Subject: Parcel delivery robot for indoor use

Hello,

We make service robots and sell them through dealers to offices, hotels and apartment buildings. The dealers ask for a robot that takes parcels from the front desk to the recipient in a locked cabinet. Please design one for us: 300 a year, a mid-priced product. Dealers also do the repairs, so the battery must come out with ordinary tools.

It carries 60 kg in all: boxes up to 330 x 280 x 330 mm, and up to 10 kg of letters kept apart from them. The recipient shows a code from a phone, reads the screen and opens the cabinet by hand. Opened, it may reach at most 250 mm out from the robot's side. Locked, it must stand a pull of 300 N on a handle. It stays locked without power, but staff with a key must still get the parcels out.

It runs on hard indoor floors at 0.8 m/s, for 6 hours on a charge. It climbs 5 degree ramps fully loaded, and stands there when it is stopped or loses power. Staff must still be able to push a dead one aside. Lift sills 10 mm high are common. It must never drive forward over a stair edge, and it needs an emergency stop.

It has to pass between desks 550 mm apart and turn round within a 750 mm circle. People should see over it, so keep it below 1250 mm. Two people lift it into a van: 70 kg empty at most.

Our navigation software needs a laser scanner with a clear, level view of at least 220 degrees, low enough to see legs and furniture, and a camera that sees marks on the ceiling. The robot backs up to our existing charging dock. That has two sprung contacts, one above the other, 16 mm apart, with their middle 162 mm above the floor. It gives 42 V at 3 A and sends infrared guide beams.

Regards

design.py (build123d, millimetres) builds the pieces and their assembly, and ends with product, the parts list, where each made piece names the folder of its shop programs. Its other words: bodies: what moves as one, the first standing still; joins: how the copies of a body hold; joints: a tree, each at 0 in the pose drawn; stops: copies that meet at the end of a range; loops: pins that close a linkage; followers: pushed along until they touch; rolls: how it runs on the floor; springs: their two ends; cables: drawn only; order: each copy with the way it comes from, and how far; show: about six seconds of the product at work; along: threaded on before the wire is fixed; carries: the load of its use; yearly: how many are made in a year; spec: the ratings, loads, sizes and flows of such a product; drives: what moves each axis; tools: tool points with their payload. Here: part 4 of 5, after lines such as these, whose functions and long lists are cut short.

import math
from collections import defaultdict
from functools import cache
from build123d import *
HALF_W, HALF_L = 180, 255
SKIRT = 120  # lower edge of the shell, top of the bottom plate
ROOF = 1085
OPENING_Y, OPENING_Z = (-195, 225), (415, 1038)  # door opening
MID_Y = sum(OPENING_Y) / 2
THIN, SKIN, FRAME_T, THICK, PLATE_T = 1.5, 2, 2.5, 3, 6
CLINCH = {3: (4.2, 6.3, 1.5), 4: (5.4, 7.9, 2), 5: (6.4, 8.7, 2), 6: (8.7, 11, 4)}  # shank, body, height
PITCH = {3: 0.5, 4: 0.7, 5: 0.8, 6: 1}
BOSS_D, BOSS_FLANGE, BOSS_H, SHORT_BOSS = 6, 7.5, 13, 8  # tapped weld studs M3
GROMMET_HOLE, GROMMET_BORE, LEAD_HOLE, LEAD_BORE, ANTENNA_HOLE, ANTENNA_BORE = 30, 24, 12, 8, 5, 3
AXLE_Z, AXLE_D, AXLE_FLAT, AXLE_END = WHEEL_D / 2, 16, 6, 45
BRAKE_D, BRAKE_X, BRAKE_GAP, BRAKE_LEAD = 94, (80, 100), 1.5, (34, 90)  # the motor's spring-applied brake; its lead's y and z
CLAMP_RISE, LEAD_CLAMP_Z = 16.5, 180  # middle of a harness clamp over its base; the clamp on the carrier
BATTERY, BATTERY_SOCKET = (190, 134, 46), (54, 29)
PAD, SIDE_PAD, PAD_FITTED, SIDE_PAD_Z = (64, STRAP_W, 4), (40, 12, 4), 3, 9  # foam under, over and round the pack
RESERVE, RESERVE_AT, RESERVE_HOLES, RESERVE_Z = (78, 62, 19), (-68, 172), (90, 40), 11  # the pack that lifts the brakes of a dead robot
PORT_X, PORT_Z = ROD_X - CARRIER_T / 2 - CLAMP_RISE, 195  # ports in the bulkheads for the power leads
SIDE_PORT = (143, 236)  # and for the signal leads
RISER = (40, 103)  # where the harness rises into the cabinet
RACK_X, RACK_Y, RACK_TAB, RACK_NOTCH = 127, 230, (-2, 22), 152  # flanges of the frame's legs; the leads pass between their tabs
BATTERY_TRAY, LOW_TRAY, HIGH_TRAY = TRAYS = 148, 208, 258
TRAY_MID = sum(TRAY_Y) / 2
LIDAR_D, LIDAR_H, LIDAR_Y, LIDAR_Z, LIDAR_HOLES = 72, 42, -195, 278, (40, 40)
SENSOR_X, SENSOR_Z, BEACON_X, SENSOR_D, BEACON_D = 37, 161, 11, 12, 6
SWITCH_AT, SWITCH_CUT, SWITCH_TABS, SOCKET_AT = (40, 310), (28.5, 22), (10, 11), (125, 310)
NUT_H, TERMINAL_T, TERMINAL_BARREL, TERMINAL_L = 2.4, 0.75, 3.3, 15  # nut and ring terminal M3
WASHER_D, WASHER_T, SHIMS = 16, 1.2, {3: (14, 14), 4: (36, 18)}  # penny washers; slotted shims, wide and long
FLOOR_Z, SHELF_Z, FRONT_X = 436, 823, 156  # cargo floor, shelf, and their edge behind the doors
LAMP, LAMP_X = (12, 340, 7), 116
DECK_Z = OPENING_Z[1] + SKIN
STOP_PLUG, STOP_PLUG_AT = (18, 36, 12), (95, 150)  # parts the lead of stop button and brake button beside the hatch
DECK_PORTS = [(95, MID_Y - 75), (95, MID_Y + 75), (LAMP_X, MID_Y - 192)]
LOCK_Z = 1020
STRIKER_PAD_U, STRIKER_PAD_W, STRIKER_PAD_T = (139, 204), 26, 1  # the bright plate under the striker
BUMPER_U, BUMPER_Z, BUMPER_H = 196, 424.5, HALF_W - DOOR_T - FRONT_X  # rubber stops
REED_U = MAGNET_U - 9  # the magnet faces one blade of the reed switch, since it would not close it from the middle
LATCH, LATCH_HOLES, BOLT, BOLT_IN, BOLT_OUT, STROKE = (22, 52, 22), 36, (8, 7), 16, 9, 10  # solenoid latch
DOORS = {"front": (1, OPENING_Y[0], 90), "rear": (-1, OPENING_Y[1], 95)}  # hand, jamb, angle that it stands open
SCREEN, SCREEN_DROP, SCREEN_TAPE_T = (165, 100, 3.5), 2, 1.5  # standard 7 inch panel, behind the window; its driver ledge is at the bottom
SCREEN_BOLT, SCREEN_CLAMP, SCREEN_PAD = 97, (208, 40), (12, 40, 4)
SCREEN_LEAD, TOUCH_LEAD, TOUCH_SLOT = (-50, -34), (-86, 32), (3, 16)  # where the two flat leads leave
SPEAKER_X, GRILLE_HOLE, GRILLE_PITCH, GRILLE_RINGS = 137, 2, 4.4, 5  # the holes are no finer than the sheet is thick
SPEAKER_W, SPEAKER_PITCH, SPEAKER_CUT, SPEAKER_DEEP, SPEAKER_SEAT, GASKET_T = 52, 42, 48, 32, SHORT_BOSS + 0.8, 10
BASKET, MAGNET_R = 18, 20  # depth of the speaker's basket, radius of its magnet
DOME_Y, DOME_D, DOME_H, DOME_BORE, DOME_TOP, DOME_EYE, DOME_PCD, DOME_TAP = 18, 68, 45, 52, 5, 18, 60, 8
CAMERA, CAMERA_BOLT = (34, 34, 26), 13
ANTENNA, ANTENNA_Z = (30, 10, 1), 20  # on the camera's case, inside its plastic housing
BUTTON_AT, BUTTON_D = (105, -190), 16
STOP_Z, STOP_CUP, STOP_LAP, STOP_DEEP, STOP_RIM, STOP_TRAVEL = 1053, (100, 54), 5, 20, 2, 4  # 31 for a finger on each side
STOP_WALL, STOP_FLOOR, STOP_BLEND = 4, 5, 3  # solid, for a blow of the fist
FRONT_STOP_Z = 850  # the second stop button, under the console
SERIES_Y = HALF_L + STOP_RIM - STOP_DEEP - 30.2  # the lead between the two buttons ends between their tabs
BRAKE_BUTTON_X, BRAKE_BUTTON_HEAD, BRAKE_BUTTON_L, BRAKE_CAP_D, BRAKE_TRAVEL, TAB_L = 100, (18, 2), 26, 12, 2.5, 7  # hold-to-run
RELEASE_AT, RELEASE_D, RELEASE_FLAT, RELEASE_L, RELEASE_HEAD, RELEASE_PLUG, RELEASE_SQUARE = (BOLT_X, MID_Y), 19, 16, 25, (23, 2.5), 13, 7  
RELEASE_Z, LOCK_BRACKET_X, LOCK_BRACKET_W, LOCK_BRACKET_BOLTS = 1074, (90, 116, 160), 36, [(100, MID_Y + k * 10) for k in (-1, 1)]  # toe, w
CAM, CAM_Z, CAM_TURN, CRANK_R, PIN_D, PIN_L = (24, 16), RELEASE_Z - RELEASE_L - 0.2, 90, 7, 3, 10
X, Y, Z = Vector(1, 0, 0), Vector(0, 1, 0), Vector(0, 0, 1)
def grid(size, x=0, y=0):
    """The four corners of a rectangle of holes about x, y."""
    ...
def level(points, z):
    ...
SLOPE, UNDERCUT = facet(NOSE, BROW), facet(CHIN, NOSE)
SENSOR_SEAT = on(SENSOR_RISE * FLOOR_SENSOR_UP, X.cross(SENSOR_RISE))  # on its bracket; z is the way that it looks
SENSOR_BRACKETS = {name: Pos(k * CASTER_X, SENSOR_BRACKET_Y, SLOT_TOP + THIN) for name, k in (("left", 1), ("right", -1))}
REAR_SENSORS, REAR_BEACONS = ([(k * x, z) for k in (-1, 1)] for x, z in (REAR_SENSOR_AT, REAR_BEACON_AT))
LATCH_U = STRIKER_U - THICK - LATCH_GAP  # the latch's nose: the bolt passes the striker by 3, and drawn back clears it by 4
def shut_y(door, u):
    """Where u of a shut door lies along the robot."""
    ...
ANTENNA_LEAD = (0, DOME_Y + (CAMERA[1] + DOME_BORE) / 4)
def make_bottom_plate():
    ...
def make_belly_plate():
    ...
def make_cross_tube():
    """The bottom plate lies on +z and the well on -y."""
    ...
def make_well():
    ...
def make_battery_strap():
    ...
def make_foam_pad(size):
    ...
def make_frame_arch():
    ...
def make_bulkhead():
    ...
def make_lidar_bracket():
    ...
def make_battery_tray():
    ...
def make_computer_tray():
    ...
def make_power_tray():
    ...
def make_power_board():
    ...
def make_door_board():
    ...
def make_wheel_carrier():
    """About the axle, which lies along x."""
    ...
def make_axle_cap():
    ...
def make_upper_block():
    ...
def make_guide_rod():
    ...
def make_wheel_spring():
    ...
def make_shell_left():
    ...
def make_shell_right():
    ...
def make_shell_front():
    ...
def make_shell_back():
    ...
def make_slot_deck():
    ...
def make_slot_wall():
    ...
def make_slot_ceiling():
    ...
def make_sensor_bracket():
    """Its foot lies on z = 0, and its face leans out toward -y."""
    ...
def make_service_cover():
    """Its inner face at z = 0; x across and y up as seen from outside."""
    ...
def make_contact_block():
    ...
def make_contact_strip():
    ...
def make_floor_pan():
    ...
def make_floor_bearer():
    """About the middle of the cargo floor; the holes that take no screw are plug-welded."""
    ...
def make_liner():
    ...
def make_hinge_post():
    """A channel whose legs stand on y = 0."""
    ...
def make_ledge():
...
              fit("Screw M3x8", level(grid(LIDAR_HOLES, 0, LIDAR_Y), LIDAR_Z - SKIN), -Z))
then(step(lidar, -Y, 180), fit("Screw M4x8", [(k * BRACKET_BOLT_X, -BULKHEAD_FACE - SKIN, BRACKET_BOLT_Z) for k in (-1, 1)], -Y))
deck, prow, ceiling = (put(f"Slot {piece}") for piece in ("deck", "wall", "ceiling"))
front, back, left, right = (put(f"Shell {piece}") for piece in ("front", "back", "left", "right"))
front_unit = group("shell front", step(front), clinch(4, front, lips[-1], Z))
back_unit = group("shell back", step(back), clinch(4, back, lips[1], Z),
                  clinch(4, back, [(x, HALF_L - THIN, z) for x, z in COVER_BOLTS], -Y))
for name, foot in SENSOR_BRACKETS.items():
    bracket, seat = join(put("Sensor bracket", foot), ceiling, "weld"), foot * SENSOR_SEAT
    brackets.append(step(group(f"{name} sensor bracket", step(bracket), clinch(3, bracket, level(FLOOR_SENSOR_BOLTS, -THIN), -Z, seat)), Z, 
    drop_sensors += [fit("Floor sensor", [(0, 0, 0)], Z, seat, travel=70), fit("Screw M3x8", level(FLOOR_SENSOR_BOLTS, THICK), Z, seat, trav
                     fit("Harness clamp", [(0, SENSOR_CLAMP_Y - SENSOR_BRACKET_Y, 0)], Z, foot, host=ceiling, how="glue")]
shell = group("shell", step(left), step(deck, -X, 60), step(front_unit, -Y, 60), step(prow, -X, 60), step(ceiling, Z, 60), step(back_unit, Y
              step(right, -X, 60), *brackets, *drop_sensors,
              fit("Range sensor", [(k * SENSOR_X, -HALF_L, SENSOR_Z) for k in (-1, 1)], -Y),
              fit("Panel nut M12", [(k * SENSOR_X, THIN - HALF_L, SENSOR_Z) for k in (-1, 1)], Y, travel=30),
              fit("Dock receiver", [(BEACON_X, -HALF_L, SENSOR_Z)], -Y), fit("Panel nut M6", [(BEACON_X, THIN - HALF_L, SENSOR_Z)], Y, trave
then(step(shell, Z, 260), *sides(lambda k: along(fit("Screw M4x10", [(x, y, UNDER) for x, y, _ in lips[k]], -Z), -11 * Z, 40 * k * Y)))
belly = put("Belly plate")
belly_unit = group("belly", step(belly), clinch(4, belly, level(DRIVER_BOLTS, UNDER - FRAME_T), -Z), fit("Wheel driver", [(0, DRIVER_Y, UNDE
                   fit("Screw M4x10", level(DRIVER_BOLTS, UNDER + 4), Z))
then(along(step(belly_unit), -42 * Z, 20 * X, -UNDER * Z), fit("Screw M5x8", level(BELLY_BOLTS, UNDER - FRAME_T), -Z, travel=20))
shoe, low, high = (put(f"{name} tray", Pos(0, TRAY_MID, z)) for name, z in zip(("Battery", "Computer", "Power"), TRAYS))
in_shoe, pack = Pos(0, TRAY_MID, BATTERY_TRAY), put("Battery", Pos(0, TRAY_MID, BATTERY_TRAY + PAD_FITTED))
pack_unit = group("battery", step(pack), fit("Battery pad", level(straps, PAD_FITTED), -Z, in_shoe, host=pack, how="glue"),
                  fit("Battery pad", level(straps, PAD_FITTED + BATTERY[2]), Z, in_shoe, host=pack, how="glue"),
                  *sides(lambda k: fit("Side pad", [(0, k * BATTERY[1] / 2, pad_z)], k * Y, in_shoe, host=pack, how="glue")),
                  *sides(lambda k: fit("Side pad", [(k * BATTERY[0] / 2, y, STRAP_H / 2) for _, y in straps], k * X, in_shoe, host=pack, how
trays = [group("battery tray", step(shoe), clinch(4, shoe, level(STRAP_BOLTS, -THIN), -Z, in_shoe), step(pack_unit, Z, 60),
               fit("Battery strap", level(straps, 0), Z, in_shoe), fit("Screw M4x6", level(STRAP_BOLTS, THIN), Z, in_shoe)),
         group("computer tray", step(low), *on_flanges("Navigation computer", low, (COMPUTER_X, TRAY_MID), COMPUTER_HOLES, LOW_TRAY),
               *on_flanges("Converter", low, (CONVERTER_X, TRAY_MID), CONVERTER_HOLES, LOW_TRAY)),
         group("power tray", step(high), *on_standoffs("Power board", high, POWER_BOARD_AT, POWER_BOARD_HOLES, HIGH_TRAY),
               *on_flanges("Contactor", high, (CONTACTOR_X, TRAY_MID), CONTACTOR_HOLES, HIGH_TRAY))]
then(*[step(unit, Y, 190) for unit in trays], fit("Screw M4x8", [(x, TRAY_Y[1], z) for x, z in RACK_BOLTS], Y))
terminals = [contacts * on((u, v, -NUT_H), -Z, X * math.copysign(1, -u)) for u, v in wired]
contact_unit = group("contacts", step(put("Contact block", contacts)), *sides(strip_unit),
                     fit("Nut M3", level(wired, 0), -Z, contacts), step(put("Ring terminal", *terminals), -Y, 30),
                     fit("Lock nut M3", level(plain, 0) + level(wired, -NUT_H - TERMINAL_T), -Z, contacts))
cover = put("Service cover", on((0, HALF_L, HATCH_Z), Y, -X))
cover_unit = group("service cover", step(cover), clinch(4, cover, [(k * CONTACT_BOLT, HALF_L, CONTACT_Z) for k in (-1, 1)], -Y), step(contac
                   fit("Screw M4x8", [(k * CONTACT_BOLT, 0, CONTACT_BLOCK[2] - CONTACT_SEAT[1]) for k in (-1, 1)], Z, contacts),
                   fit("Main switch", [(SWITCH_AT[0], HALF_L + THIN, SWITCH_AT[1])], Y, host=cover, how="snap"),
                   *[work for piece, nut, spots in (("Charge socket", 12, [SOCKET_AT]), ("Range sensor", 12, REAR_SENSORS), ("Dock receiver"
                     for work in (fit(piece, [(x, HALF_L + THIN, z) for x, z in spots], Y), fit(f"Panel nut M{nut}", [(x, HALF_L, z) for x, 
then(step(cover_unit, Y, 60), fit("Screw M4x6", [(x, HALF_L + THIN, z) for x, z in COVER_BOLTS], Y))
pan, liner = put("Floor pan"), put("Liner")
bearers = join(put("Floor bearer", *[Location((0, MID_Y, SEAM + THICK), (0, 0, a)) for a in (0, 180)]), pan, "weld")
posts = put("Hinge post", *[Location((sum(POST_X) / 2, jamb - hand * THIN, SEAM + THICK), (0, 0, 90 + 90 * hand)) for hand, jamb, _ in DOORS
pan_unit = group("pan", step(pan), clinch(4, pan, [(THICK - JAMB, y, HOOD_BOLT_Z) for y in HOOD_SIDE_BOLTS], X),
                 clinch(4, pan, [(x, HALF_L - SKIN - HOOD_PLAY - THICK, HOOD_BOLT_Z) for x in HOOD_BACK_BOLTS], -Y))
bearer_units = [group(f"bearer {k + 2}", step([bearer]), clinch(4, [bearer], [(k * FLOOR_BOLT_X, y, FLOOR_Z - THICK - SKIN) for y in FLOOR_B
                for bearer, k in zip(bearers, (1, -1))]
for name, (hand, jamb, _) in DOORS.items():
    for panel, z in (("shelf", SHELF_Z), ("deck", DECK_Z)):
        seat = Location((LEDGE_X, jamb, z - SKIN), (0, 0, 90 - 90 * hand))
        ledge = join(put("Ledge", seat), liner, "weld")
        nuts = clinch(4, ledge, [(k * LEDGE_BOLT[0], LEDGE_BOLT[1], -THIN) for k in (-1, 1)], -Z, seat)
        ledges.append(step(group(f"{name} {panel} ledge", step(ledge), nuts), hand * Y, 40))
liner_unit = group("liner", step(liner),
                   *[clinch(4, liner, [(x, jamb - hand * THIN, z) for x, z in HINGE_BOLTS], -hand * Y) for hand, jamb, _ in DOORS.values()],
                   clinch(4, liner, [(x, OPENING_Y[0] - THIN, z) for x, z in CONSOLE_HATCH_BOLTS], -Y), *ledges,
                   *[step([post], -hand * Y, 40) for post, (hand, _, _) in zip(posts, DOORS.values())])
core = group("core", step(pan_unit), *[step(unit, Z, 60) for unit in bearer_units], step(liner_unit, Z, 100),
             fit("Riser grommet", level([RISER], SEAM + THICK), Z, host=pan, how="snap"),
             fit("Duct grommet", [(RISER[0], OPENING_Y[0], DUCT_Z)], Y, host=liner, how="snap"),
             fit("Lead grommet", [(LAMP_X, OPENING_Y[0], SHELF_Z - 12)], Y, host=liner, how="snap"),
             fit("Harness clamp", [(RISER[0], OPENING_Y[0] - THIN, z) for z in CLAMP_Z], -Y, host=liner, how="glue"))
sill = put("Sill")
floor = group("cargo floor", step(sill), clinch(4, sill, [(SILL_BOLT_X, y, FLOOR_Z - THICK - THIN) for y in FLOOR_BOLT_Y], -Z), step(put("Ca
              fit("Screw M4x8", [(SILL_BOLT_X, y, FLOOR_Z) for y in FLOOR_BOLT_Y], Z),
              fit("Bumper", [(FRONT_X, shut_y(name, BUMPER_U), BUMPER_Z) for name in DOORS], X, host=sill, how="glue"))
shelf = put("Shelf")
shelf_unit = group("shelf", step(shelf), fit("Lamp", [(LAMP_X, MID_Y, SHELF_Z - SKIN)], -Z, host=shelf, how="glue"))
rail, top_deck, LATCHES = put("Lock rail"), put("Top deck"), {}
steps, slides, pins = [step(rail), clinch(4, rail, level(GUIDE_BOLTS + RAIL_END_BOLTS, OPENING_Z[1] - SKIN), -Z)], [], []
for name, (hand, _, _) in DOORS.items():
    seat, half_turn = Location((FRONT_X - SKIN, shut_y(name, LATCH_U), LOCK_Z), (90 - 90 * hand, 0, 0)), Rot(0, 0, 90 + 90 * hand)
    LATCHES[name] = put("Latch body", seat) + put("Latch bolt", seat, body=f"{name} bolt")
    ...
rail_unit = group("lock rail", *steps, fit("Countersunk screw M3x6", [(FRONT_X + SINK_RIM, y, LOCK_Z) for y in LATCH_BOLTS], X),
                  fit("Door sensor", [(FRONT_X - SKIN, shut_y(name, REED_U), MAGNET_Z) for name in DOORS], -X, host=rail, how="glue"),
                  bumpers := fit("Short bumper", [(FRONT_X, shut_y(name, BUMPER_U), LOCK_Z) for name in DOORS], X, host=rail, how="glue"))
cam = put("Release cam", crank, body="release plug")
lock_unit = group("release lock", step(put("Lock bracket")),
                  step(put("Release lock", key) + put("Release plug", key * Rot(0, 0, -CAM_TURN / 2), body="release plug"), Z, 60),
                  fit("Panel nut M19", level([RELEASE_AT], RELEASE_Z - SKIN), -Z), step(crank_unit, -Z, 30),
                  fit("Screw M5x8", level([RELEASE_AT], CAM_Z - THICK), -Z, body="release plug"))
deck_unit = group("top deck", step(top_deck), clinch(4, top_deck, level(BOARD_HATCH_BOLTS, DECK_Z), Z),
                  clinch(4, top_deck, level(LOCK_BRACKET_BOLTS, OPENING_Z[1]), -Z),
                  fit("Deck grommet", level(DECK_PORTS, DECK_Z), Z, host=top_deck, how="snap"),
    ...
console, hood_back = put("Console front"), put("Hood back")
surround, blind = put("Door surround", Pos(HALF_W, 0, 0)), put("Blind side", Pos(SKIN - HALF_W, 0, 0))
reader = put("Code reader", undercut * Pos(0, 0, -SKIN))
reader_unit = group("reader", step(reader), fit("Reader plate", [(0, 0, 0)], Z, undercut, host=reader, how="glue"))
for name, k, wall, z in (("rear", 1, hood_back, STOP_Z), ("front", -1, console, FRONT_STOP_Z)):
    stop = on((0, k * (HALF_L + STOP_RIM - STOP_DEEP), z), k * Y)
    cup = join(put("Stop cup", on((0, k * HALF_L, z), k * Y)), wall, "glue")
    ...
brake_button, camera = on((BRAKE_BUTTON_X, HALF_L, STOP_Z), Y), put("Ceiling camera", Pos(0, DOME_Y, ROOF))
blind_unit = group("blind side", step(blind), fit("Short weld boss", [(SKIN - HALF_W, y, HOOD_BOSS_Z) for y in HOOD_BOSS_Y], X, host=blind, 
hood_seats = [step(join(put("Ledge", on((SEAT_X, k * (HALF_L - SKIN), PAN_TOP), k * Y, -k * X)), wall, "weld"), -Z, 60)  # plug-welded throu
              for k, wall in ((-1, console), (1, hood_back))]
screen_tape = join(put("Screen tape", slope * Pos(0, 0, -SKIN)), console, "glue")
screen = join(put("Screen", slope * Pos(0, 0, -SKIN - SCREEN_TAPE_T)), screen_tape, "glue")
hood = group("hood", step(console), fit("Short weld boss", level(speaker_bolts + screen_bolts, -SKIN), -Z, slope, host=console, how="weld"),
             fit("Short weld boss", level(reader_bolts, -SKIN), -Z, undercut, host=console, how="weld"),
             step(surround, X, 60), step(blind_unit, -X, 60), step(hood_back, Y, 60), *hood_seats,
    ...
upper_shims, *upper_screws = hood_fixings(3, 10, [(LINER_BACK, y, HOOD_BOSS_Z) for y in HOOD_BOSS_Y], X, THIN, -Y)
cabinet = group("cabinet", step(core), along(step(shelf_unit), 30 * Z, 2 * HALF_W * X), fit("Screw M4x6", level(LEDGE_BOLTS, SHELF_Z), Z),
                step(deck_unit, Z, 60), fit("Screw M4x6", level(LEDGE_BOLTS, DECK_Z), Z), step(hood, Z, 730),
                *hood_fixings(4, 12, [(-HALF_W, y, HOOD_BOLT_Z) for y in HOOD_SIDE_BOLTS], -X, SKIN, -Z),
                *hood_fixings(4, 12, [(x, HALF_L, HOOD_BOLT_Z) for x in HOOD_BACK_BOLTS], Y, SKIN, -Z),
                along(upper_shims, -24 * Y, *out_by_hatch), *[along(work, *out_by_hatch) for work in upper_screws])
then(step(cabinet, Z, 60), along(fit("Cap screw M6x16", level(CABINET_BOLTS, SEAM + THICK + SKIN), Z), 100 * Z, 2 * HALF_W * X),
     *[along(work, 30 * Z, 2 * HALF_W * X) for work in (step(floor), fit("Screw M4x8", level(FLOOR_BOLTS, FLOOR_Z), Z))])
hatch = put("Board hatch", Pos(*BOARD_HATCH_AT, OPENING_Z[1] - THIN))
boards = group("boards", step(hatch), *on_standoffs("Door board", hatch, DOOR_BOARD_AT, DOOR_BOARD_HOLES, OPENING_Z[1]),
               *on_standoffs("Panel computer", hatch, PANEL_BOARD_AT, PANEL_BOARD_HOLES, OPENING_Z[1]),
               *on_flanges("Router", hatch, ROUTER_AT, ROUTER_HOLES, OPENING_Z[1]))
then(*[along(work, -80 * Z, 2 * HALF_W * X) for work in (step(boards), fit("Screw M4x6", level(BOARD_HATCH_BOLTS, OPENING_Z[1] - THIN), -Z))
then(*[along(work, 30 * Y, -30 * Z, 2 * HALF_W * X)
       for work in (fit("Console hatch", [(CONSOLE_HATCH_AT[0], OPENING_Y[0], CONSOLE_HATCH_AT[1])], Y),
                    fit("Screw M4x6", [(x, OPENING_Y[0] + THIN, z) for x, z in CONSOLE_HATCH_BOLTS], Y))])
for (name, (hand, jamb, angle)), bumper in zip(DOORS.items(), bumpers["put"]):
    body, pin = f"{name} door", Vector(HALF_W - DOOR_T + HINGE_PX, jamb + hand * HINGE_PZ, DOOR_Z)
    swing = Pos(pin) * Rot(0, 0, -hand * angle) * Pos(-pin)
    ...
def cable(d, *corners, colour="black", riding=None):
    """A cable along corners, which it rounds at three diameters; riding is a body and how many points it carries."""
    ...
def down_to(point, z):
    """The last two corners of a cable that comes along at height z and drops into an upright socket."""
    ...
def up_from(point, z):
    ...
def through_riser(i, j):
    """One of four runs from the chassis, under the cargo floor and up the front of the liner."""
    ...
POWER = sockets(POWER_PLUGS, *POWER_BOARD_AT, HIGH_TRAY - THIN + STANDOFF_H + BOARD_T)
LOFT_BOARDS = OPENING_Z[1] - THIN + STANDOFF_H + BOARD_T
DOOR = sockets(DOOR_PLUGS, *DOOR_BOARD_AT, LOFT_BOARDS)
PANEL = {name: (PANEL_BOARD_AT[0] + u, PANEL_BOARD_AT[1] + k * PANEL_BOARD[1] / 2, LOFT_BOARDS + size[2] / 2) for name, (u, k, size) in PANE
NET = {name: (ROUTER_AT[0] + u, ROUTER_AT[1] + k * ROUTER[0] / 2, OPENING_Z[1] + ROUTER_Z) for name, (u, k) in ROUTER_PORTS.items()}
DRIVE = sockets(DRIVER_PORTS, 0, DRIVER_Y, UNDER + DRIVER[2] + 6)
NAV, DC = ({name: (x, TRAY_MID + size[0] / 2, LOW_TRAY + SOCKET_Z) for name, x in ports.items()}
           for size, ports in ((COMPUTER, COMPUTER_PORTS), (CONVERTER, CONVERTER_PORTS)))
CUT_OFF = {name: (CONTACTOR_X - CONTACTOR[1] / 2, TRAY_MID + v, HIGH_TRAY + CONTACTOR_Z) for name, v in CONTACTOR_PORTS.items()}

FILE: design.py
STOP_ENDS = [(STOP_PLUG_AT[0], STOP_PLUG_AT[1] + k * STOP_PLUG[1] / 2, DECK_Z + STOP_PLUG[2] / 2) for k in (-1, 1)]
CHASE, OVER, LOFT = 243, 305, ROOF - 18  # free ways: behind the trays, above the power board, above the top deck


def into(port, y=CHASE):
    """The last two corners of a cable that comes along y into a socket that faces fore or aft."""
    return (port[0], y, port[2]), port


def out_of(port, y=CHASE):
    return into(port, y)[::-1]


def up_chase(port, z):
    """From a socket that faces the hatch, up behind the trays."""
    return *out_of(port), (port[0], CHASE, z)


def side_ports(u, v, rear):
    """One of the signal runs through both bulkheads, from the front to y = rear."""
    return [(u - SIDE_PORT[0], y, SIDE_PORT[1] + v) for y in (-110, rear)]


def behind(face, x, y, deep):
    return tuple(face.from_local_coords((x, y, -deep)))


PACK = (BATTERY[0] / 2 + 2, TRAY_MID + BATTERY_SOCKET[0], BATTERY_TRAY + PAD_FITTED + BATTERY_SOCKET[1])
FRONT_LEADS = [[(x, -HALF_L + deep, SENSOR_Z), (x, -222, SENSOR_Z), (x, -222, 215)] for x, deep in ((-SENSOR_X, 20), (BEACON_X, 14), (SENSOR_X, 20))]
FLOOR_LEADS = {name: [(foot * SENSOR_SEAT * Pos(0, 0, z)).position for z in (0, -8)] + [(foot.position.X, y, foot.position.Z + CLAMP_RISE) for y in (-160, -60)]
               for name, foot in SENSOR_BRACKETS.items()}
REAR_LEADS = [[(x, HALF_L + THIN - deep, z), (x, y, z)] for spots, deep, y in ((REAR_SENSORS, 20, 220), (REAR_BEACONS, 14, 234.5)) for x, z in spots]

CABLES = [
    cable(7, PACK, (RACK_X + 20, *PACK[1:]), (RACK_X + 20, PACK[1], OVER + 15), *down_to(POWER["battery"], OVER + 15), colour="red"),
    cable(6, (SWITCH_AT[0], HALF_L + THIN - 26, SWITCH_AT[1]), (SWITCH_AT[0], 212, SWITCH_AT[1]), *down_to(POWER["switch"], SWITCH_AT[1]), colour="red"),
    cable(6, *up_from(POWER["contactor"], CUT_OFF["contacts"][2]), (30, *CUT_OFF["contacts"][1:]), CUT_OFF["contacts"], colour="red"),
    cable(3, *up_from(POWER["coil"], CUT_OFF["coil"][2]), (52, POWER["coil"][1], CUT_OFF["coil"][2]), (52, *CUT_OFF["coil"][1:]), CUT_OFF["coil"], colour="yellow"),
    cable(7, *up_from(POWER["drive"], OVER), (-11, 10, OVER), (-11, 10, PORT_Z + 6), (-11, -35, PORT_Z + 6), (-PORT_X, -68, PORT_Z + 6),
          *down_to(DRIVE["supply"], PORT_Z + 6), colour="red"),
    cable(3, *up_from(POWER["driver stop"], OVER - 20), (-46, 70, OVER - 20), (10, 20, OVER - 20), (10, 20, PORT_Z + 14), (10, -20, PORT_Z + 14),
          (PORT_X, -66, PORT_Z + 6), *down_to(DRIVE["stop"], PORT_Z + 6), colour="yellow"),
    *[cable(2, *up_chase((RESERVE_AT[0] + u, RESERVE_AT[1] + RESERVE[0] / 2, SKIRT + RESERVE_Z), OVER - 4),
            *down_to((POWER["reserve"][0] + u, *POWER["reserve"][1:]), OVER - 4), colour=colour) for u, colour in ((-1.25, "red"), (1.25, "black"))],
    # the wheels' leads are clamped to the carriers, and flex in loops above them
    *[lead for name, k in (("left", 1), ("right", -1)) for lead in (
        cable(6.5, (k * AXLE_END, 0, AXLE_Z), (k * 24, 0, AXLE_Z), (k * 24, 0, 130), (k * PORT_X, -2, 165), (k * PORT_X, -2, 250), (k * PORT_X, -46, 250),
              (k * PORT_X, -46, PORT_Z - 6), *down_to(DRIVE[name], PORT_Z - 6), riding=(f"{name} carrier", 8)),
        cable(3, (k * BRAKE_X[0], *BRAKE_LEAD), (k * PORT_X, *BRAKE_LEAD), (k * PORT_X, BRAKE_LEAD[0], 130), (k * PORT_X, 4.5, 165), (k * PORT_X, 4.5, 245),
              (k * PORT_X, 26, 245), (k * PORT_X, 26, 205), (k * PORT_X, 48, 205), (k * PORT_X, 48, OVER - 10), *down_to(POWER[f"{name} brake"], OVER - 10),
              colour="yellow", riding=(f"{name} carrier", 8)))],
    cable(4, *down_to(DRIVE["can"], 180)[::-1], *side_ports(-3, -5, 120), (-3 - SIDE_PORT[0], 200, NAV["can"][2] + 6),
          (-3 - SIDE_PORT[0], CHASE + 5, NAV["can"][2] + 6), *into(NAV["can"], CHASE + 5), colour="blue"),
    cable(4, *up_from((0, LIDAR_Y, LIDAR_Z - 4), 240), *side_ports(-6, 0, CHASE - 6), *into(NAV["lidar"], CHASE - 6)),
    # each sensor has a lead of its own, with a plug at both ends
    *[cable(2.5, *lead, (POWER[f"{name} floor"][0] + u, 40, 325), *down_to(POWER[f"{name} floor"], z), colour="grey")
      for (name, lead), u, z in zip(FLOOR_LEADS.items(), (10, -10), (300, 306))],
    *[cable(2.5, *lead, *side_ports(u, v, POWER[name][1]), (u - SIDE_PORT[0], POWER[name][1], 290), *down_to(POWER[name], 290), colour="grey")
      for name, lead, (u, v) in zip(("front right range", "front dock", "front left range"), FRONT_LEADS, ((1, 4), (4, 1), (6, -2)))],
    *[cable(2.5, *lead, (*lead[-1][:2], z), *down_to(POWER[f"rear {name}"], z), colour="grey")
      for name, z, lead in zip(("right range", "left range", "right dock", "left dock"), (288, 282, 285, 288), REAR_LEADS)],
    *[cable(3, (x, y, z), (x / 5, y, z), (x / 5, y, OVER - 12), (x / 5, 225, OVER - 12),
            *down_to((POWER["charge"][0], POWER["charge"][1] - v, POWER["charge"][2]), OVER - 22), colour=colour)
      for (x, y, z), v, colour in zip([(at * Pos(TERMINAL_L, 0, TERMINAL_BARREL / 2)).position for at in terminals], (2, -2), ("black", "red"))],
    cable(4, (SOCKET_AT[0], HALF_L + THIN - 16, SOCKET_AT[1]), (SOCKET_AT[0], 222, SOCKET_AT[1]), *down_to(POWER["socket"], SOCKET_AT[1] - 10)),
    cable(4, *up_chase(DC["supply"], OVER + 14), *down_to(POWER["converter"], OVER + 14), colour="red"),
    cable(4, *out_of(DC["computer"]), *into(NAV["supply"]), colour="yellow"),
    cable(3, *up_chase(NAV["board"], OVER - 10), *down_to(POWER["computer"], OVER - 10), colour="grey"),
    # up into the cabinet
    cable(6, *up_chase(DC["cabinet"], 335), (RISER[0] - 5, RISER[1] - 5, 335), *through_riser(-1, -1), (RISER[0] - 5, -190, ROOF - 9),
          *into((DOOR["harness"][0], DOOR["harness"][1] - 14, LOFT_BOARDS + 5), -160)),
    cable(4, *up_from(POWER["stop"], 316), (-60, 85, 316), (RISER[0] + 5, 70, 316), (RISER[0] + 5, RISER[1] - 5, 316), *through_riser(1, -1),
          (RISER[0] + 5, 70, ROOF - 9), *into(STOP_ENDS[0], 115), colour="yellow"),
    cable(4, *out_of(STOP_ENDS[1], 186), *into((0, HALF_L + STOP_RIM - STOP_DEEP - 33, STOP_Z), 186), colour="yellow"),
    cable(2.5, *out_of((BRAKE_BUTTON_X, *STOP_ENDS[1][1:]), 186), *into((BRAKE_BUTTON_X, HALF_L - BRAKE_BUTTON_L, STOP_Z), 205), colour="yellow"),
    # from the front stop button to the rear one, under the roof
    cable(4, (0, -SERIES_Y, FRONT_STOP_Z), (0, -SERIES_Y, FRONT_STOP_Z + 30), (-40, -SERIES_Y, ROOF - 12), (-40, 190, ROOF - 12),
          (-26, SERIES_Y, STOP_Z), (0, SERIES_Y, STOP_Z), colour="yellow"),
    cable(4, *up_chase(NAV["camera"], 335), (RISER[0] - 5, RISER[1] + 5, 335), *through_riser(-1, 1), *down_to((0, DOME_Y, ROOF), ROOF - 17)),
    cable(4.5, *up_chase(NAV["network"], 328), (RISER[0] + 5, RISER[1] + 5, 328), *through_riser(1, 1), (RISER[0] + 5, -190, ROOF - 17), (RISER[0] + 5, -165, ROOF - 9),
          (RISER[0] + 5, -145, ROOF - 9), (-15, -145, ROOF - 9), (-15, -100, ROOF - 25), (-15, 14, NET["base"][2]), *into(NET["base"], 14), colour="blue"),
    # on the top deck
    cable(4.5, NET["panel"], PANEL["network"], colour="blue"),
    cable(3, *up_from(DOOR["router"], LOFT), (-25, 152, NET["supply"][2]), *into(NET["supply"], 152), colour="yellow"),
    cable(1.5, *out_of(NET["antenna"], 145), (NET["antenna"][0], 145, ROOF - 8), *down_to((*ANTENNA_LEAD, ROOF + 6), ROOF - 8),
          (0, DOME_Y + CAMERA[1] / 2 + 2, ROOF + ANTENNA_Z)),
    cable(3, *up_from(DOOR["panel"], LOFT), (-26, -70, LOFT), (-26, 0, PANEL["door board"][2]), *into(PANEL["door board"], 0), colour="grey"),
    cable(2.5, (*BUTTON_AT, ROOF - 24), (*BUTTON_AT, 1050), (85, -160, 1050), (75, -145, LOFT), *down_to(DOOR["button"], LOFT), colour="grey"),
    cable(2.5, (LAMP_X, MID_Y - LAMP[1] / 2, SHELF_Z - 6), (LAMP_X, -165, SHELF_Z - 6), (LAMP_X, -180, SHELF_Z - 12), (LAMP_X, -208, SHELF_Z - 12),
          (LAMP_X, -208, 1047), (135, -150, 1047), (115, -120, LOFT),
          *down_to(DOOR["shelf lamp"], LOFT), colour="white"),
    cable(2.5, (LAMP_X, MID_Y - LAMP[1] / 2, OPENING_Z[1] - 4), (LAMP_X, -160, OPENING_Z[1] - 4), (LAMP_X, -165, OPENING_Z[1] - 9),
          (*DECK_PORTS[2], OPENING_Z[1] - 9), (*DECK_PORTS[2], 1055),
          (LAMP_X, -100, 1055), (100, -85, LOFT + 6), *down_to(DOOR["ceiling lamp"], LOFT + 6), colour="white"),
    *[cable(2.5, (FRONT_X - SKIN - deep, shut_y(name, u), LOCK_Z), (120, shut_y(name, u), LOCK_Z), (port[0], port[1] + v * DOORS[name][0], LOCK_Z),
            (port[0], port[1] + v * DOORS[name][0], LOFT - v), *down_to(DOOR[f"{name} {what}"], LOFT - v), colour=colour)
      for name, port in zip(DOORS, DECK_PORTS)
      for what, deep, u, v, colour in (("latch", LATCH[0], LATCH_U - LATCH[1] + 8, 1.6, "red"), ("sensor", 7, REED_U, -1.6, "grey"))],
    cable(4, *[behind(SLOPE, *SCREEN_LEAD, SKIN + SCREEN_TAPE_T + SCREEN[2] + deep) for deep in (2, 24)], (-60, -190, LOFT), *into(PANEL["screen"], -140)),
    cable(2, *[behind(SLOPE, *TOUCH_LEAD, deep) for deep in (0, 20)], (-100, -190, LOFT), *into(PANEL["touch"], -140)),
    cable(3, behind(UNDERCUT, -15, 0, SKIN + 18), behind(UNDERCUT, -15, 0, SKIN + 55), (-15, -212, LOFT), *into(PANEL["reader"], -140)),
    *[cable(2.5, behind(SLOPE, k * SPEAKER_X, -22, SKIN + SPEAKER_SEAT + BASKET + 1.5), behind(SLOPE, k * SPEAKER_X, -22, SKIN + 54),
            (k * SPEAKER_X, -206, 1010), (k * SPEAKER_X, -206, 1058), (k * 20 - 115, -195, 1056), *into(PANEL[f"{name} speaker"], -140), colour="white")
      for name, k in (("left", 1), ("right", -1))],
]

if __name__ == "__main__":
    assembly = Compound(children=[
        PLACES["Bottom plate"][0] * make_bottom_plate(),  # Bottom plate-1
        PLACES["Belly plate"][0] * make_belly_plate(),  # Belly plate-1
        *[at * make_cross_tube() for at in PLACES["Cross tube"]],  # Cross tube
        PLACES["Well"][0] * make_well(),  # Well-1
        *[at * make_battery_strap() for at in PLACES["Battery strap"]],  # Battery strap
        PLACES["Frame arch"][0] * make_frame_arch(),  # Frame arch-1
        *[at * make_bulkhead() for at in PLACES["Bulkhead"]],  # Bulkhead
        PLACES["Lidar bracket"][0] * make_lidar_bracket(),  # Lidar bracket-1
        PLACES["Battery tray"][0] * make_battery_tray(),  # Battery tray-1
        PLACES["Computer tray"][0] * make_computer_tray(),  # Computer tray-1
        PLACES["Power tray"][0] * make_power_tray(),  # Power tray-1
        PLACES["Power board"][0] * make_power_board(),  # Power board-1
        PLACES["Door board"][0] * make_door_board(),  # Door board-1
        *[at * make_wheel_carrier() for at in PLACES["Wheel carrier"]],  # Wheel carrier
        *[at * make_axle_cap() for at in PLACES["Axle cap"]],  # Axle cap
        *[at * make_upper_block() for at in PLACES["Upper block"]],  # Upper block
        *[at * make_guide_rod() for at in PLACES["Guide rod"]],  # Guide rod
        *[at * make_wheel_spring() for at in PLACES["Wheel spring"]],  # Wheel spring
        PLACES["Shell left"][0] * make_shell_left(),  # Shell left-1
        PLACES["Shell right"][0] * make_shell_right(),  # Shell right-1
        PLACES["Shell front"][0] * make_shell_front(),  # Shell front-1
        PLACES["Shell back"][0] * make_shell_back(),  # Shell back-1
        PLACES["Slot deck"][0] * make_slot_deck(),  # Slot deck-1
        PLACES["Slot wall"][0] * make_slot_wall(),  # Slot wall-1
        PLACES["Slot ceiling"][0] * make_slot_ceiling(),  # Slot ceiling-1
        *[at * make_sensor_bracket() for at in PLACES["Sensor bracket"]],  # Sensor bracket
        PLACES["Service cover"][0] * make_service_cover(),  # Service cover-1
        PLACES["Contact block"][0] * make_contact_block(),  # Contact block-1
        *[at * make_contact_strip() for at in PLACES["Contact strip"]],  # Contact strip
        PLACES["Floor pan"][0] * make_floor_pan(),  # Floor pan-1
        *[at * make_floor_bearer() for at in PLACES["Floor bearer"]],  # Floor bearer
        PLACES["Liner"][0] * make_liner(),  # Liner-1
        *[at * make_hinge_post() for at in PLACES["Hinge post"]],  # Hinge post
        *[at * make_ledge() for at in PLACES["Ledge"]],  # Ledge
        PLACES["Console hatch"][0] * make_console_hatch(),  # Console hatch-1
        PLACES["Board hatch"][0] * make_board_hatch(),  # Board hatch-1
        PLACES["Cargo floor"][0] * make_cargo_floor(),  # Cargo floor-1
        PLACES["Sill"][0] * make_sill(),  # Sill-1
        PLACES["Shelf"][0] * make_shelf(),  # Shelf-1
        PLACES["Top deck"][0] * make_top_deck(),  # Top deck-1
        PLACES["Lock rail"][0] * make_lock_rail(),  # Lock rail-1
        PLACES["Release cam"][0] * make_release_cam(),  # Release cam-1
        *[at * make_release_slide() for at in PLACES["Release slide"]],  # Release slide
        PLACES["Lock bracket"][0] * make_lock_bracket(),  # Lock bracket-1
        PLACES["Door surround"][0] * make_door_surround(),  # Door surround-1
        PLACES["Blind side"][0] * make_blind_side(),  # Blind side-1
        PLACES["Console front"][0] * make_console_front(),  # Console front-1
        PLACES["Hood back"][0] * make_hood_back(),  # Hood back-1
        PLACES["Screen clamp"][0] * make_screen_clamp(),  # Screen clamp-1
        PLACES["Reader plate"][0] * make_reader_plate(),  # Reader plate-1
        PLACES["Camera housing"][0] * make_camera_housing(),  # Camera housing-1
        *[at * make_stop_cup() for at in PLACES["Stop cup"]],  # Stop cup
        PLACES["Front door skin"][0] * make_front_door_skin(),  # Front door skin-1
        PLACES["Rear door skin"][0] * make_rear_door_skin(),  # Rear door skin-1
        PLACES["Front door frame"][0] * make_front_door_frame(),  # Front door frame-1
        PLACES["Rear door frame"][0] * make_rear_door_frame(),  # Rear door frame-1
        *[at * make_pane() for at in PLACES["Pane"]],  # Pane
        *[at * make_door_pull() for at in PLACES["Door pull"]],  # Door pull
        *[at * make_striker() for at in PLACES["Striker"]],  # Striker
        *[at * make_striker_pad() for at in PLACES["Striker pad"]],  # Striker pad
        *[at * make_lock_plate() for at in PLACES["Lock plate"]],  # Lock plate
        *[at * make_meeting_stile() for at in PLACES["Meeting stile"]],  # Meeting stile
        *[at * make_hinge_stile() for at in PLACES["Hinge stile"]],  # Hinge stile
        *[at * make_door_rail() for at in PLACES["Door rail"]],  # Door rail
        *[at * make_hinge_plate() for at in PLACES["Hinge plate"]],  # Hinge plate
        *[at * make_screw("ISO7380", 3, 6) for at in PLACES["Screw M3x6"]],  # Screw M3x6
        *[at * make_screw("ISO7380", 3, 8) for at in PLACES["Screw M3x8"]],  # Screw M3x8
        *[at * make_screw("ISO7380", 3, 10) for at in PLACES["Screw M3x10"]],  # Screw M3x10
        *[at * make_screw("ISO7380", 4, 6) for at in PLACES["Screw M4x6"]],  # Screw M4x6
        *[at * make_screw("ISO7380", 4, 8) for at in PLACES["Screw M4x8"]],  # Screw M4x8
        *[at * make_screw("ISO7380", 4, 10) for at in PLACES["Screw M4x10"]],  # Screw M4x10
        *[at * make_screw("ISO7380", 4, 12) for at in PLACES["Screw M4x12"]],  # Screw M4x12
        *[at * make_screw("ISO7380", 5, 8) for at in PLACES["Screw M5x8"]],  # Screw M5x8
        *[at * make_screw("ISO7380", 6, 8) for at in PLACES["Screw M6x8"]],  # Screw M6x8
        *[at * make_screw("ISO7380", 6, 16) for at in PLACES["Screw M6x16"]],  # Screw M6x16
        *[at * make_screw("ISO4762", 6, 16) for at in PLACES["Cap screw M6x16"]],  # Cap screw M6x16
        *[at * make_screw("ISO4762", 6, 20) for at in PLACES["Cap screw M6x20"]],  # Cap screw M6x20
        *[at * make_countersunk_screw(6) for at in PLACES["Countersunk screw M3x6"]],  # Countersunk screw M3x6
        *[at * make_clinch_stud(12) for at in PLACES["Clinch stud M3x12"]],  # Clinch stud M3x12
        *[at * make_clinch_stud(16) for at in PLACES["Clinch stud M3x16"]],  # Clinch stud M3x16
        *[at * make_washer(3) for at in PLACES["Washer M3"]],  # Washer M3
        *[at * make_washer(4) for at in PLACES["Washer M4"]],  # Washer M4
        *[at * make_shim(3) for at in PLACES["Shim M3"]],  # Shim M3
        *[at * make_shim(4) for at in PLACES["Shim M4"]],  # Shim M4
        *[at * make_spacer() for at in PLACES["Spacer"]],  # Spacer
        *[at * make_clinch_nut(3) for at in PLACES["Clinch nut M3"]],  # Clinch nut M3
        *[at * make_clinch_nut(4) for at in PLACES["Clinch nut M4"]],  # Clinch nut M4
        *[at * make_clinch_nut(5) for at in PLACES["Clinch nut M5"]],  # Clinch nut M5
        *[at * make_clinch_nut(6) for at in PLACES["Clinch nut M6"]],  # Clinch nut M6
        *[at * make_nut(3, 5.5, NUT_H) for at in PLACES["Nut M3"]],  # Nut M3
        *[at * make_lock_nut() for at in PLACES["Lock nut M3"]],  # Lock nut M3
        *[at * make_ring_terminal() for at in PLACES["Ring terminal"]],  # Ring terminal
        *[at * make_standoff() for at in PLACES["Standoff"]],  # Standoff
        *[at * make_grooved_pin() for at in PLACES["Grooved pin"]],  # Grooved pin
        *[at * make_magnet() for at in PLACES["Door magnet"]],  # Door magnet
        *[at * make_nut(6, 9, 2) for at in PLACES["Panel nut M6"]],  # Panel nut M6
        *[at * make_nut(12, 16, 3) for at in PLACES["Panel nut M12"]],  # Panel nut M12
        *[at * make_nut(16, 19, 3) for at in PLACES["Panel nut M16"]],  # Panel nut M16
        PLACES["Panel nut M19"][0] * make_nut(19, 22, 3),  # Panel nut M19-1
        *[at * make_weld_boss(BOSS_H) for at in PLACES["Weld boss"]],  # Weld boss
        *[at * make_weld_boss(SHORT_BOSS) for at in PLACES["Short weld boss"]],  # Short weld boss
        *[at * make_hub_axle() for at in PLACES["Hub axle"]],  # Hub axle
        *[at * make_hub_stator() for at in PLACES["Hub stator"]],  # Hub stator
        *[at * make_hub_winding() for at in PLACES["Hub winding"]],  # Hub winding
        *[at * make_hub_sensor_board() for at in PLACES["Hub sensor board"]],  # Hub sensor board
        *[at * make_hub_rotor() for at in PLACES["Hub rotor"]],  # Hub rotor
        *[at * make_hub_back_iron() for at in PLACES["Hub back iron"]],  # Hub back iron
        *[at * make_hub_code_ring() for at in PLACES["Hub code ring"]],  # Hub code ring
        *[at * make_hub_magnets() for at in PLACES["Hub magnets"]],  # Hub magnets
        *[at * make_hub_cover() for at in PLACES["Hub cover"]],  # Hub cover
        *[at * make_hub_bearing() for at in PLACES["Hub bearing"]],  # Hub bearing
        *[at * make_hub_brake() for at in PLACES["Hub brake"]],  # Hub brake
        *[at * make_hub_brake_disc() for at in PLACES["Hub brake disc"]],  # Hub brake disc
        *[at * make_drive_tyre() for at in PLACES["Drive tyre"]],  # Drive tyre
        *[at * make_caster_plate() for at in PLACES["Caster plate"]],  # Caster plate
        *[at * make_caster_fork() for at in PLACES["Caster fork"]],  # Caster fork
        *[at * make_caster_axle() for at in PLACES["Caster axle"]],  # Caster axle
        *[at * make_caster_guard() for at in PLACES["Caster guard"]],  # Caster guard
        *[at * make_caster_rim() for at in PLACES["Caster rim"]],  # Caster rim
        *[at * make_caster_tyre() for at in PLACES["Caster tyre"]],  # Caster tyre
        *[at * make_hinge_arm() for at in PLACES["Hinge arm"]],  # Hinge arm
        *[at * make_hinge_cup() for at in PLACES["Hinge cup"]],  # Hinge cup
        *[at * make_latch_body() for at in PLACES["Latch body"]],  # Latch body
        *[at * make_latch_bolt() for at in PLACES["Latch bolt"]],  # Latch bolt
        *[at * make_bush() for at in PLACES["Bush"]],  # Bush
        *[at * make_stop_ring() for at in PLACES["Stop ring"]],  # Stop ring
        *[at * make_release_pin() for at in PLACES["Release pin"]],  # Release pin
        *[at * make_glazing_tape() for at in PLACES["Glazing tape"]],  # Glazing tape
        *[at * make_bumper(BUMPER_H) for at in PLACES["Bumper"]],  # Bumper
        *[at * make_bumper(BUMPER_H - STRIKER_PAD_T) for at in PLACES["Short bumper"]],  # Short bumper
        *[at * make_foam_pad(PAD) for at in PLACES["Battery pad"]],  # Battery pad
        *[at * make_foam_pad(SIDE_PAD) for at in PLACES["Side pad"]],  # Side pad
        *[at * make_foam_pad(SCREEN_PAD) for at in PLACES["Screen pad"]],  # Screen pad
        *[at * make_grommet(GROMMET_HOLE, GROMMET_BORE, FRAME_T) for at in PLACES["Port grommet"]],  # Port grommet
        PLACES["Riser grommet"][0] * make_grommet(GROMMET_HOLE, GROMMET_BORE, THICK),  # Riser grommet-1
        PLACES["Duct grommet"][0] * make_grommet(GROMMET_HOLE, GROMMET_BORE, THIN),  # Duct grommet-1
        PLACES["Lead grommet"][0] * make_grommet(LEAD_HOLE, LEAD_BORE, THIN),  # Lead grommet-1
        *[at * make_grommet(LEAD_HOLE, LEAD_BORE, SKIN) for at in PLACES["Deck grommet"]],  # Deck grommet
        PLACES["Antenna grommet"][0] * make_grommet(ANTENNA_HOLE, ANTENNA_BORE, SKIN),  # Antenna grommet-1
        PLACES["Key cap"][0] * make_grommet(GROMMET_HOLE, 0, SKIN),  # Key cap-1
        *[at * make_harness_clamp() for at in PLACES["Harness clamp"]],  # Harness clamp
        PLACES["Battery"][0] * make_battery(),  # Battery-1
        PLACES["Reserve pack"][0] * make_reserve_pack(),  # Reserve pack-1
        PLACES["Wheel driver"][0] * make_wheel_driver(),  # Wheel driver-1
        PLACES["Navigation computer"][0] * make_computer(),  # Navigation computer-1
        PLACES["Router"][0] * make_router(),  # Router-1
        PLACES["Converter"][0] * make_converter(),  # Converter-1
        PLACES["Contactor"][0] * make_contactor(),  # Contactor-1
        PLACES["Antenna"][0] * make_antenna(),  # Antenna-1
        PLACES["Lidar"][0] * make_lidar(),  # Lidar-1
        *[at * make_range_sensor() for at in PLACES["Range sensor"]],  # Range sensor
        *[at * make_dock_receiver() for at in PLACES["Dock receiver"]],  # Dock receiver
        *[at * make_floor_sensor() for at in PLACES["Floor sensor"]],  # Floor sensor
        PLACES["Charge socket"][0] * make_charge_socket(),  # Charge socket-1
        PLACES["Main switch"][0] * make_main_switch(),  # Main switch-1
        PLACES["Brake button body"][0] * make_brake_button_body(),  # Brake button body-1
        PLACES["Brake button cap"][0] * make_brake_button_cap(),  # Brake button cap-1
        PLACES["Release lock"][0] * make_release_lock(),  # Release lock-1
        PLACES["Release plug"][0] * make_release_plug(),  # Release plug-1
        PLACES["Green button"][0] * make_green_button(),  # Green button-1
        *[at * make_stop_body() for at in PLACES["Stop button body"]],  # Stop button body
        *[at * make_stop_head() for at in PLACES["Stop button head"]],  # Stop button head
        *[at * make_stop_nut() for at in PLACES["Stop button nut"]],  # Stop button nut
        *[at * make_stop_contacts() for at in PLACES["Stop button contacts"]],  # Stop button contacts
        PLACES["Stop plug"][0] * make_stop_plug(),  # Stop plug-1
        PLACES["Screen"][0] * make_screen(),  # Screen-1
        PLACES["Screen tape"][0] * make_screen_tape(),  # Screen tape-1
        PLACES["Touch glass"][0] * make_touch_glass(),  # Touch glass-1
        PLACES["Panel computer"][0] * make_panel_computer(),  # Panel computer-1
        *[at * make_speaker_frame() for at in PLACES["Speaker frame"]],  # Speaker frame
        *[at * make_speaker_magnet() for at in PLACES["Speaker magnet"]],  # Speaker magnet
        *[at * make_speaker_cone() for at in PLACES["Speaker cone"]],  # Speaker cone
        *[at * make_speaker_terminals() for at in PLACES["Speaker terminals"]],  # Speaker terminals
        *[at * make_speaker_gasket() for at in PLACES["Speaker gasket"]],  # Speaker gasket
        PLACES["Code reader"][0] * make_code_reader(),  # Code reader-1
        PLACES["Ceiling camera"][0] * make_ceiling_camera(),  # Ceiling camera-1
        *[at * make_door_sensor() for at in PLACES["Door sensor"]],  # Door sensor
        *[at * make_lamp() for at in PLACES["Lamp"]],  # Lamp
    ])


def made(material, finish, **more):
    return {"material": material, "finish": finish, **more}


def bought(name, material, finish, grams, *threads, **more):
    return {"bought": name, "material": material, "finish": finish, "grams": grams, **({"threads": [t for some in threads for t in some]} if threads else {}),
            **more}


def thread(d, points, way, length, male=False, pitch=None):
    return [{"male": male, "d": d, "pitch": pitch or PITCH[d], "from": listed(p), "to": listed(Vector(p) + way * length)} for p in points]


def barrel_thread(d, length, pitch=1):
    return thread(d, [(0, 0, -0.5)], -Z, length - 0.5, True, pitch)


STEEL, DC01, SHEET, BAR = "mild steel S235", "steel DC01", "aluminium 5052-H32", "aluminium 6061-T6"
WHITE, BLACK, AMBER, ANODISED = "#eceeec paint", "black paint", "#ffb41e paint", "aluminium"
HUB = ("6.5 inch brushless hub servo motor 36 V 200 W, 5 N m rated, 12 N m peak, with spring-applied brake 8 N m 12 V 12 W, Hall sensors and "
       "1024-line encoder, 16 mm axle with flat")
CASTER = "swivel caster, top plate 76 x 60, 76 x 24 TPR wheel on ball bearings, 114 high, 60 kg"
HINGE = "concealed cup hinge 35 mm, inset, narrow gap, self-closing, 95 deg"
SOLENOID = "solenoid latch 12 V 0.6 A, 10 mm stroke, sprung shut, with a headed tail rod for release by hand, holds 500 N"
STOP = "emergency stop button 16 mm, 30 mm head, twist release, 2 NC 3 A, 2.8 mm tabs, for panels to 5 mm"
BRAKE_BUTTON = "panel push button 16 mm, momentary, flush, 3 A, 2.8 mm tabs"
CAM_LOCK = "cam lock 19 x 25, quarter turn, 7 mm square, keyed alike"
SPEAKER = "full-range loudspeaker 52 x 52 x 32, 4 ohm, 5 W"

MADE = {
    "Bottom plate": made(STEEL, BLACK), "Cross tube": made(STEEL, "zinc steel"), "Well": made(DC01, BLACK), "Battery strap": made(DC01, "zinc steel"),
    "Frame arch": made(STEEL, BLACK), "Bulkhead": made(STEEL, BLACK), "Lidar bracket": made(DC01, BLACK),
    "Computer tray": made(SHEET, ANODISED), "Power tray": made(SHEET, ANODISED), "Power board": made("FR4", "green"), "Door board": made("FR4", "green"),
    "Wheel carrier": made(BAR, ANODISED), "Axle cap": made(BAR, ANODISED), "Upper block": made(BAR, ANODISED),
    "Guide rod": made("hardened shaft steel", "steel"), "Wheel spring": made("spring steel", "blackened steel"),
    "Shell left": made(DC01, WHITE), "Shell right": made(DC01, WHITE), "Shell front": made(DC01, WHITE), "Shell back": made(DC01, WHITE),
    "Slot deck": made(DC01, WHITE), "Slot ceiling": made(DC01, WHITE),
    "Service cover": made(DC01, WHITE), "Contact block": made("acetal (POM)", "black plastic"), "Contact strip": made("brass C260", "nickel"),
    "Floor pan": made(SHEET, AMBER), "Floor bearer": made(SHEET, AMBER), "Liner": made(SHEET, AMBER), "Cargo floor": made(SHEET, AMBER),
    "Sill": made(SHEET, WHITE),
    "Shelf": made(SHEET, WHITE), "Top deck": made(SHEET, AMBER), "Lock rail": made(SHEET, BLACK),
    "Door surround": made(SHEET, WHITE), "Blind side": made(SHEET, WHITE), "Console front": made(SHEET, WHITE), "Hood back": made(SHEET, WHITE),
    "Screen clamp": made(DC01, "zinc steel"),
    "Reader plate": made("acrylic", "#eceeec plastic"), "Camera housing": made("acetal (POM)", "white plastic"), "Stop cup": made("ABS", "yellow plastic"),
    "Front door skin": made(SHEET, WHITE), "Rear door skin": made(SHEET, WHITE), "Front door frame": made(SHEET, WHITE), "Rear door frame": made(SHEET, WHITE),
    "Pane": made("acrylic", "clear"), "Door pull": made("ABS", "#c9cccb plastic"), "Striker": made("stainless steel 304", "stainless steel"),
    "Lock plate": made(SHEET, WHITE), "Hinge post": made(SHEET, AMBER), "Console hatch": made(SHEET, AMBER), "Board hatch": made(SHEET, AMBER),
    "Belly plate": made(STEEL, BLACK), "Battery tray": made(SHEET, ANODISED), "Slot wall": made(DC01, WHITE), "Ledge": made(SHEET, AMBER),
    "Release cam": made("stainless steel 304", "stainless steel"),
    "Meeting stile": made(STEEL, BLACK), "Hinge stile": made(STEEL, BLACK), "Door rail": made(STEEL, BLACK),
    "Hinge plate": made(STEEL, BLACK), "Sensor bracket": made(DC01, WHITE), "Lock bracket": made(DC01, "zinc steel"),
    "Release slide": made("stainless steel 304", "stainless steel"), "Striker pad": made("stainless steel 304", "stainless steel"),
}
SCREWS = {"Screw M3x6": "ISO7380", "Screw M3x8": "ISO7380", "Screw M4x6": "ISO7380", "Screw M4x8": "ISO7380", "Screw M4x10": "ISO7380", "Screw M5x8": "ISO7380",
          "Screw M3x10": "ISO7380", "Screw M4x12": "ISO7380", "Screw M6x8": "ISO7380",
          "Screw M6x16": "ISO7380", "Cap screw M6x16": "ISO4762", "Cap screw M6x20": "ISO4762"}
BOUGHT = {
    **{name: {"bought": f"{standard} {name.split()[-1]}"} for name, standard in SCREWS.items()},
    **{f"Clinch nut M{m}": {"bought": f"CLINCH M{m}"} for m in CLINCH},
    **{f"Clinch stud M3x{length}": {"bought": f"STUD M3x{length}"} for length in (12, 16)},
    "Nut M3": {"bought": "ISO4032 M3"}, "Lock nut M3": {"bought": "ISO10511 M3"}, "Standoff": {"bought": "STANDOFF M3x8"},
    "Door magnet": {"bought": "MAGNET 10x3", "finish": BLACK},
    "Countersunk screw M3x6": bought("countersunk socket screw DIN 7991 M3 x 6, 10.9", "bolt steel 23MnB4", "blackened steel", 0.45,
                                     thread(3, [(0, 0, -6)], Z, 4.3, True)),
    "Grooved pin": bought("grooved pin 6 x 12, round head, steel, ISO 8746", "mild steel", "zinc steel", 4.1),
    "Ring terminal": bought("insulated ring lug for an M3 stud, 1.5 mm2, 19 A", "copper", "tin", 0.6),
    **{f"Washer M{m}": bought(f"large or penny washer M{m}, 16 x 1.2, zinc steel", "mild steel", "zinc steel", 1.8) for m in SHIMS},

    **{f"Shim M{m}": bought("slotted shims {} x {} for M{}, in leaves of 0.5 and 1, packed to the gap".format(*SHIMS[m], m), SHEET, "aluminium", grams)
       for m, grams in ((3, 1.3), (4, 4.8))},
    "Spacer": bought("spacer sleeve 4.2 x 7 x 2.5, brass", "brass", "nickel", 0.5),
    "Panel nut M6": bought("panel nut M6 x 0.75", "brass", "nickel", 0.6, thread(6, [(0, 0, 0)], Z, 2, pitch=0.75)),
    "Panel nut M12": bought("panel nut M12 x 1", "brass", "nickel", 3, thread(12, [(0, 0, 0)], Z, 3, pitch=1)),
    "Panel nut M16": bought("panel nut M16 x 1", "brass", "nickel", 2.8, thread(16, [(0, 0, 0)], Z, 3, pitch=1)),
    "Panel nut M19": bought("panel nut M19 x 1", "brass", "nickel", 3.4, thread(19, [(0, 0, 0)], Z, 3, pitch=1)),
    **{name: bought(f"tapped weld stud M3, 6 x {h}, ISO 13918 IT, AlMg3", SHEET, "aluminium", grams, thread(3, [(0, 0, h)], -Z, 7))
       for name, h, grams in (("Weld boss", BOSS_H, 0.85), ("Short weld boss", SHORT_BOSS, 0.5))},
    "Hub axle": bought(HUB, "steel C45", "steel", 135), "Hub stator": bought(HUB, "electrical steel M400-50A", "steel", 1050),
    "Hub winding": bought(HUB, "copper", "copper", 420),
    "Hub sensor board": bought(HUB, "FR4", "green", 10), "Hub rotor": bought(HUB, "aluminium A380", "grey paint", 515),
    "Hub back iron": bought(HUB, STEEL, "steel", 308), "Hub code ring": bought(HUB, "bonded ferrite", "black ferrite", 30),
    "Hub magnets": bought(HUB, "neodymium", "nickel", 190),
    "Hub cover": bought(HUB, "aluminium A380", "grey paint", 200), "Hub bearing": bought(HUB, "bearing steel 100Cr6", "steel", 40),
    "Drive tyre": bought(HUB, "rubber", "#77777a rubber", 270),
    "Hub brake": bought(HUB, STEEL, "zinc steel", 650), "Hub brake disc": bought(HUB, "steel C45", "blackened steel", 90),
    "Caster plate": bought(CASTER, STEEL, BLACK, 150), "Caster fork": bought(CASTER, STEEL, BLACK, 190), "Caster axle": bought(CASTER, STEEL, "zinc steel", 24),
    "Caster guard": bought(CASTER, "PP", "#8f9498 plastic", 14), "Caster rim": bought(CASTER, "PP", "#e4e6e6 plastic", 60),
    "Caster tyre": bought(CASTER, "TPE", "#403e3e rubber", 32),
    "Hinge arm": bought(HINGE, STEEL, "nickel", 48), "Hinge cup": bought(HINGE, STEEL, "nickel", 19),
    "Latch body": bought(SOLENOID, STEEL, "zinc steel", 95, thread(3, [(0, k * LATCH_HOLES / 2 - LATCH[1] / 2, 0) for k in (-1, 1)], -X, 5.5)),
    "Latch bolt": bought(SOLENOID, STEEL, "nickel", 15),
    "Release pin": bought("slotted spring pin ISO 8752 3 x 10, heavy duty, 6.32 kN", "spring steel", "blackened steel", 0.33, flexible=True),
    "Bush": bought("linear ball bush LM12UU, 12 x 21 x 30, sealed, 410 N", "bearing steel 100Cr6", "steel", 41),
    "Stop ring": bought("rubber washer 11.5 x 28 x 4, NBR 70", "rubber NBR", "black rubber", 2.5),
    "Glazing tape": bought("double-sided acrylic foam tape, 4 wide and 1 thick, laid round the window", "foam", "light grey foam", 2.5),
    "Bumper": bought("self-adhesive rubber bumper 10 x 8", "rubber", "light grey rubber", 0.7),
    "Short bumper": bought("self-adhesive rubber bumper 10 x 7", "rubber", "light grey rubber", 0.6),
    "Screen tape": bought("double-sided foam tape, 1.5 thick, laid round the screen's rim", "foam", "black foam", 0.8),
    "Key cap": bought("blind rubber grommet for a 30 mm hole, 2 mm panel", "rubber", "#eceeec rubber", 7, flexible=True),
    **{name: bought("self-adhesive EPDM foam pad {} x {} x {}".format(*size), "foam", "black foam", grams)
       for name, size, grams in (("Battery pad", PAD, 1), ("Side pad", SIDE_PAD, 0.3), ("Screen pad", SCREEN_PAD, 0.3))},
    **{f"{name} grommet": bought(f"rubber grommet for a {hole} mm hole, {hole} x {bore}, {t} mm panel", "rubber", "black rubber", grams, flexible=True)
       for hole, bore, grams, some in ((GROMMET_HOLE, GROMMET_BORE, 4, {"Port": FRAME_T, "Riser": THICK, "Duct": THIN}),
                                       (LEAD_HOLE, LEAD_BORE, 1, {"Lead": THIN, "Deck": SKIN}), (ANTENNA_HOLE, ANTENNA_BORE, 0.2, {"Antenna": SKIN}))
       for name, t in some.items()},
    "Harness clamp": bought("self-adhesive twist-lock harness clamp, 16 mm bundle", "PA6", "white plastic", 2),
    "Battery": bought("lithium-ion battery pack 37 V 13 Ah, 10S4P, with protection board, thermistor and XT60 socket, 25 A", "lithium cells in PVC sleeve",
                      "blue plastic", 2270),
    "Reserve pack": bought("NiMH pack 12 V 0.7 Ah, ten 2/3 AA cells in a flanged case with socket, 3.5 A", "NiMH cells in ABS case", "black plastic", 170),
    "Contactor": bought("sealed DC contactor, breaks 40 A at 72 V DC, coil 12 V 3 W", "PBT-GF30", "black plastic", 160),
    "Wheel driver": bought("two-channel hub servo driver 24 to 48 V, 15 A rated and 30 A peak a channel, CAN, stop input", BAR, "black paint", 420),
    "Navigation computer": bought("fanless navigation computer 12 V 20 W with inertial sensor, CAN, USB and Ethernet", BAR, "dark grey paint", 750),
    "Router": bought("Wi-Fi router 12 V 3 W", STEEL, "black paint", 160),
    "Converter": bought("DC-DC converter 30 to 60 V in, 12 V 10 A out", BAR, "aluminium", 340),
    "Antenna": bought("self-adhesive Wi-Fi antenna 30 x 10, 2.4 and 5 GHz, with its coaxial lead", "FR4", "black plastic", 2),
    "Lidar": bought("360 degree lidar 5 V 2 W, 25 m, 72 x 42", "PC", "black plastic", 200, thread(3, level(grid(LIDAR_HOLES), 0), Z, 7)),
    "Range sensor": bought("infrared range sensor M12, 5 V 10 mA, open collector, socket in its back", "PC", "black plastic", 8, barrel_thread(12, 20)),
    "Dock receiver": bought("infrared docking receiver M6, 5 V, socket in its back", "PC", "dark grey plastic", 2, barrel_thread(6, 14, 0.75)),
    "Floor sensor": bought("time-of-flight drop sensor, 0.1 to 2 m, 100 Hz, 12 V 30 mA, open collector, socket in its back", "PC", "black plastic", 6),
    "Charge socket": bought("DC panel socket 5.5 x 2.1, M12, 48 V 5 A", "brass", "nickel", 9, barrel_thread(12, 16)),
    "Release lock": bought(CAM_LOCK, "zinc", "chrome", 26, barrel_thread(19, RELEASE_L)),
    "Release plug": bought(CAM_LOCK, "zinc", "chrome", 22, thread(5, [(0, 0, CAM_Z - RELEASE_Z - THICK + 0.3)], Z, 9)),
    "Stop plug": bought("keyed in-line plug and socket, 6-pole, 3 A, in a self-adhesive holder", "PA6", "white plastic", 5),
    "Main switch": bought("rectangular rocker switch 31 x 25, cut-out 28.5 x 22, 2-pole, 16 A at 48 V DC with its poles in series", "PA6", "black plastic", 14),
    "Green button": bought("mushroom push button 16 mm, 26 mm green head, momentary, 3 A", "PA6", "#1f6b40 plastic", 14, barrel_thread(16, 24)),
    "Brake button body": bought(BRAKE_BUTTON, "brass", "nickel", 13.7, barrel_thread(16, BRAKE_BUTTON_L)),
    "Brake button cap": bought(BRAKE_BUTTON, "brass", "nickel", 2.3),
    "Stop button body": bought(STOP, "PA6", "black plastic", 5, barrel_thread(16, 9.5)), "Stop button head": bought(STOP, "PA6", "red plastic", 6),
    "Stop button nut": bought(STOP, "PA6", "grey plastic", 1.5, thread(16, [(0, 0, -STOP_FLOOR)], -Z, 3.9, pitch=1)),
    "Stop button contacts": bought(STOP, "PA6", "grey plastic", 5),
    "Screen": bought("7 inch IPS panel 1024 x 600, LVDS, 165 x 100 x 3.5, 5 V 3 W", "glass", "black plastic", 120),
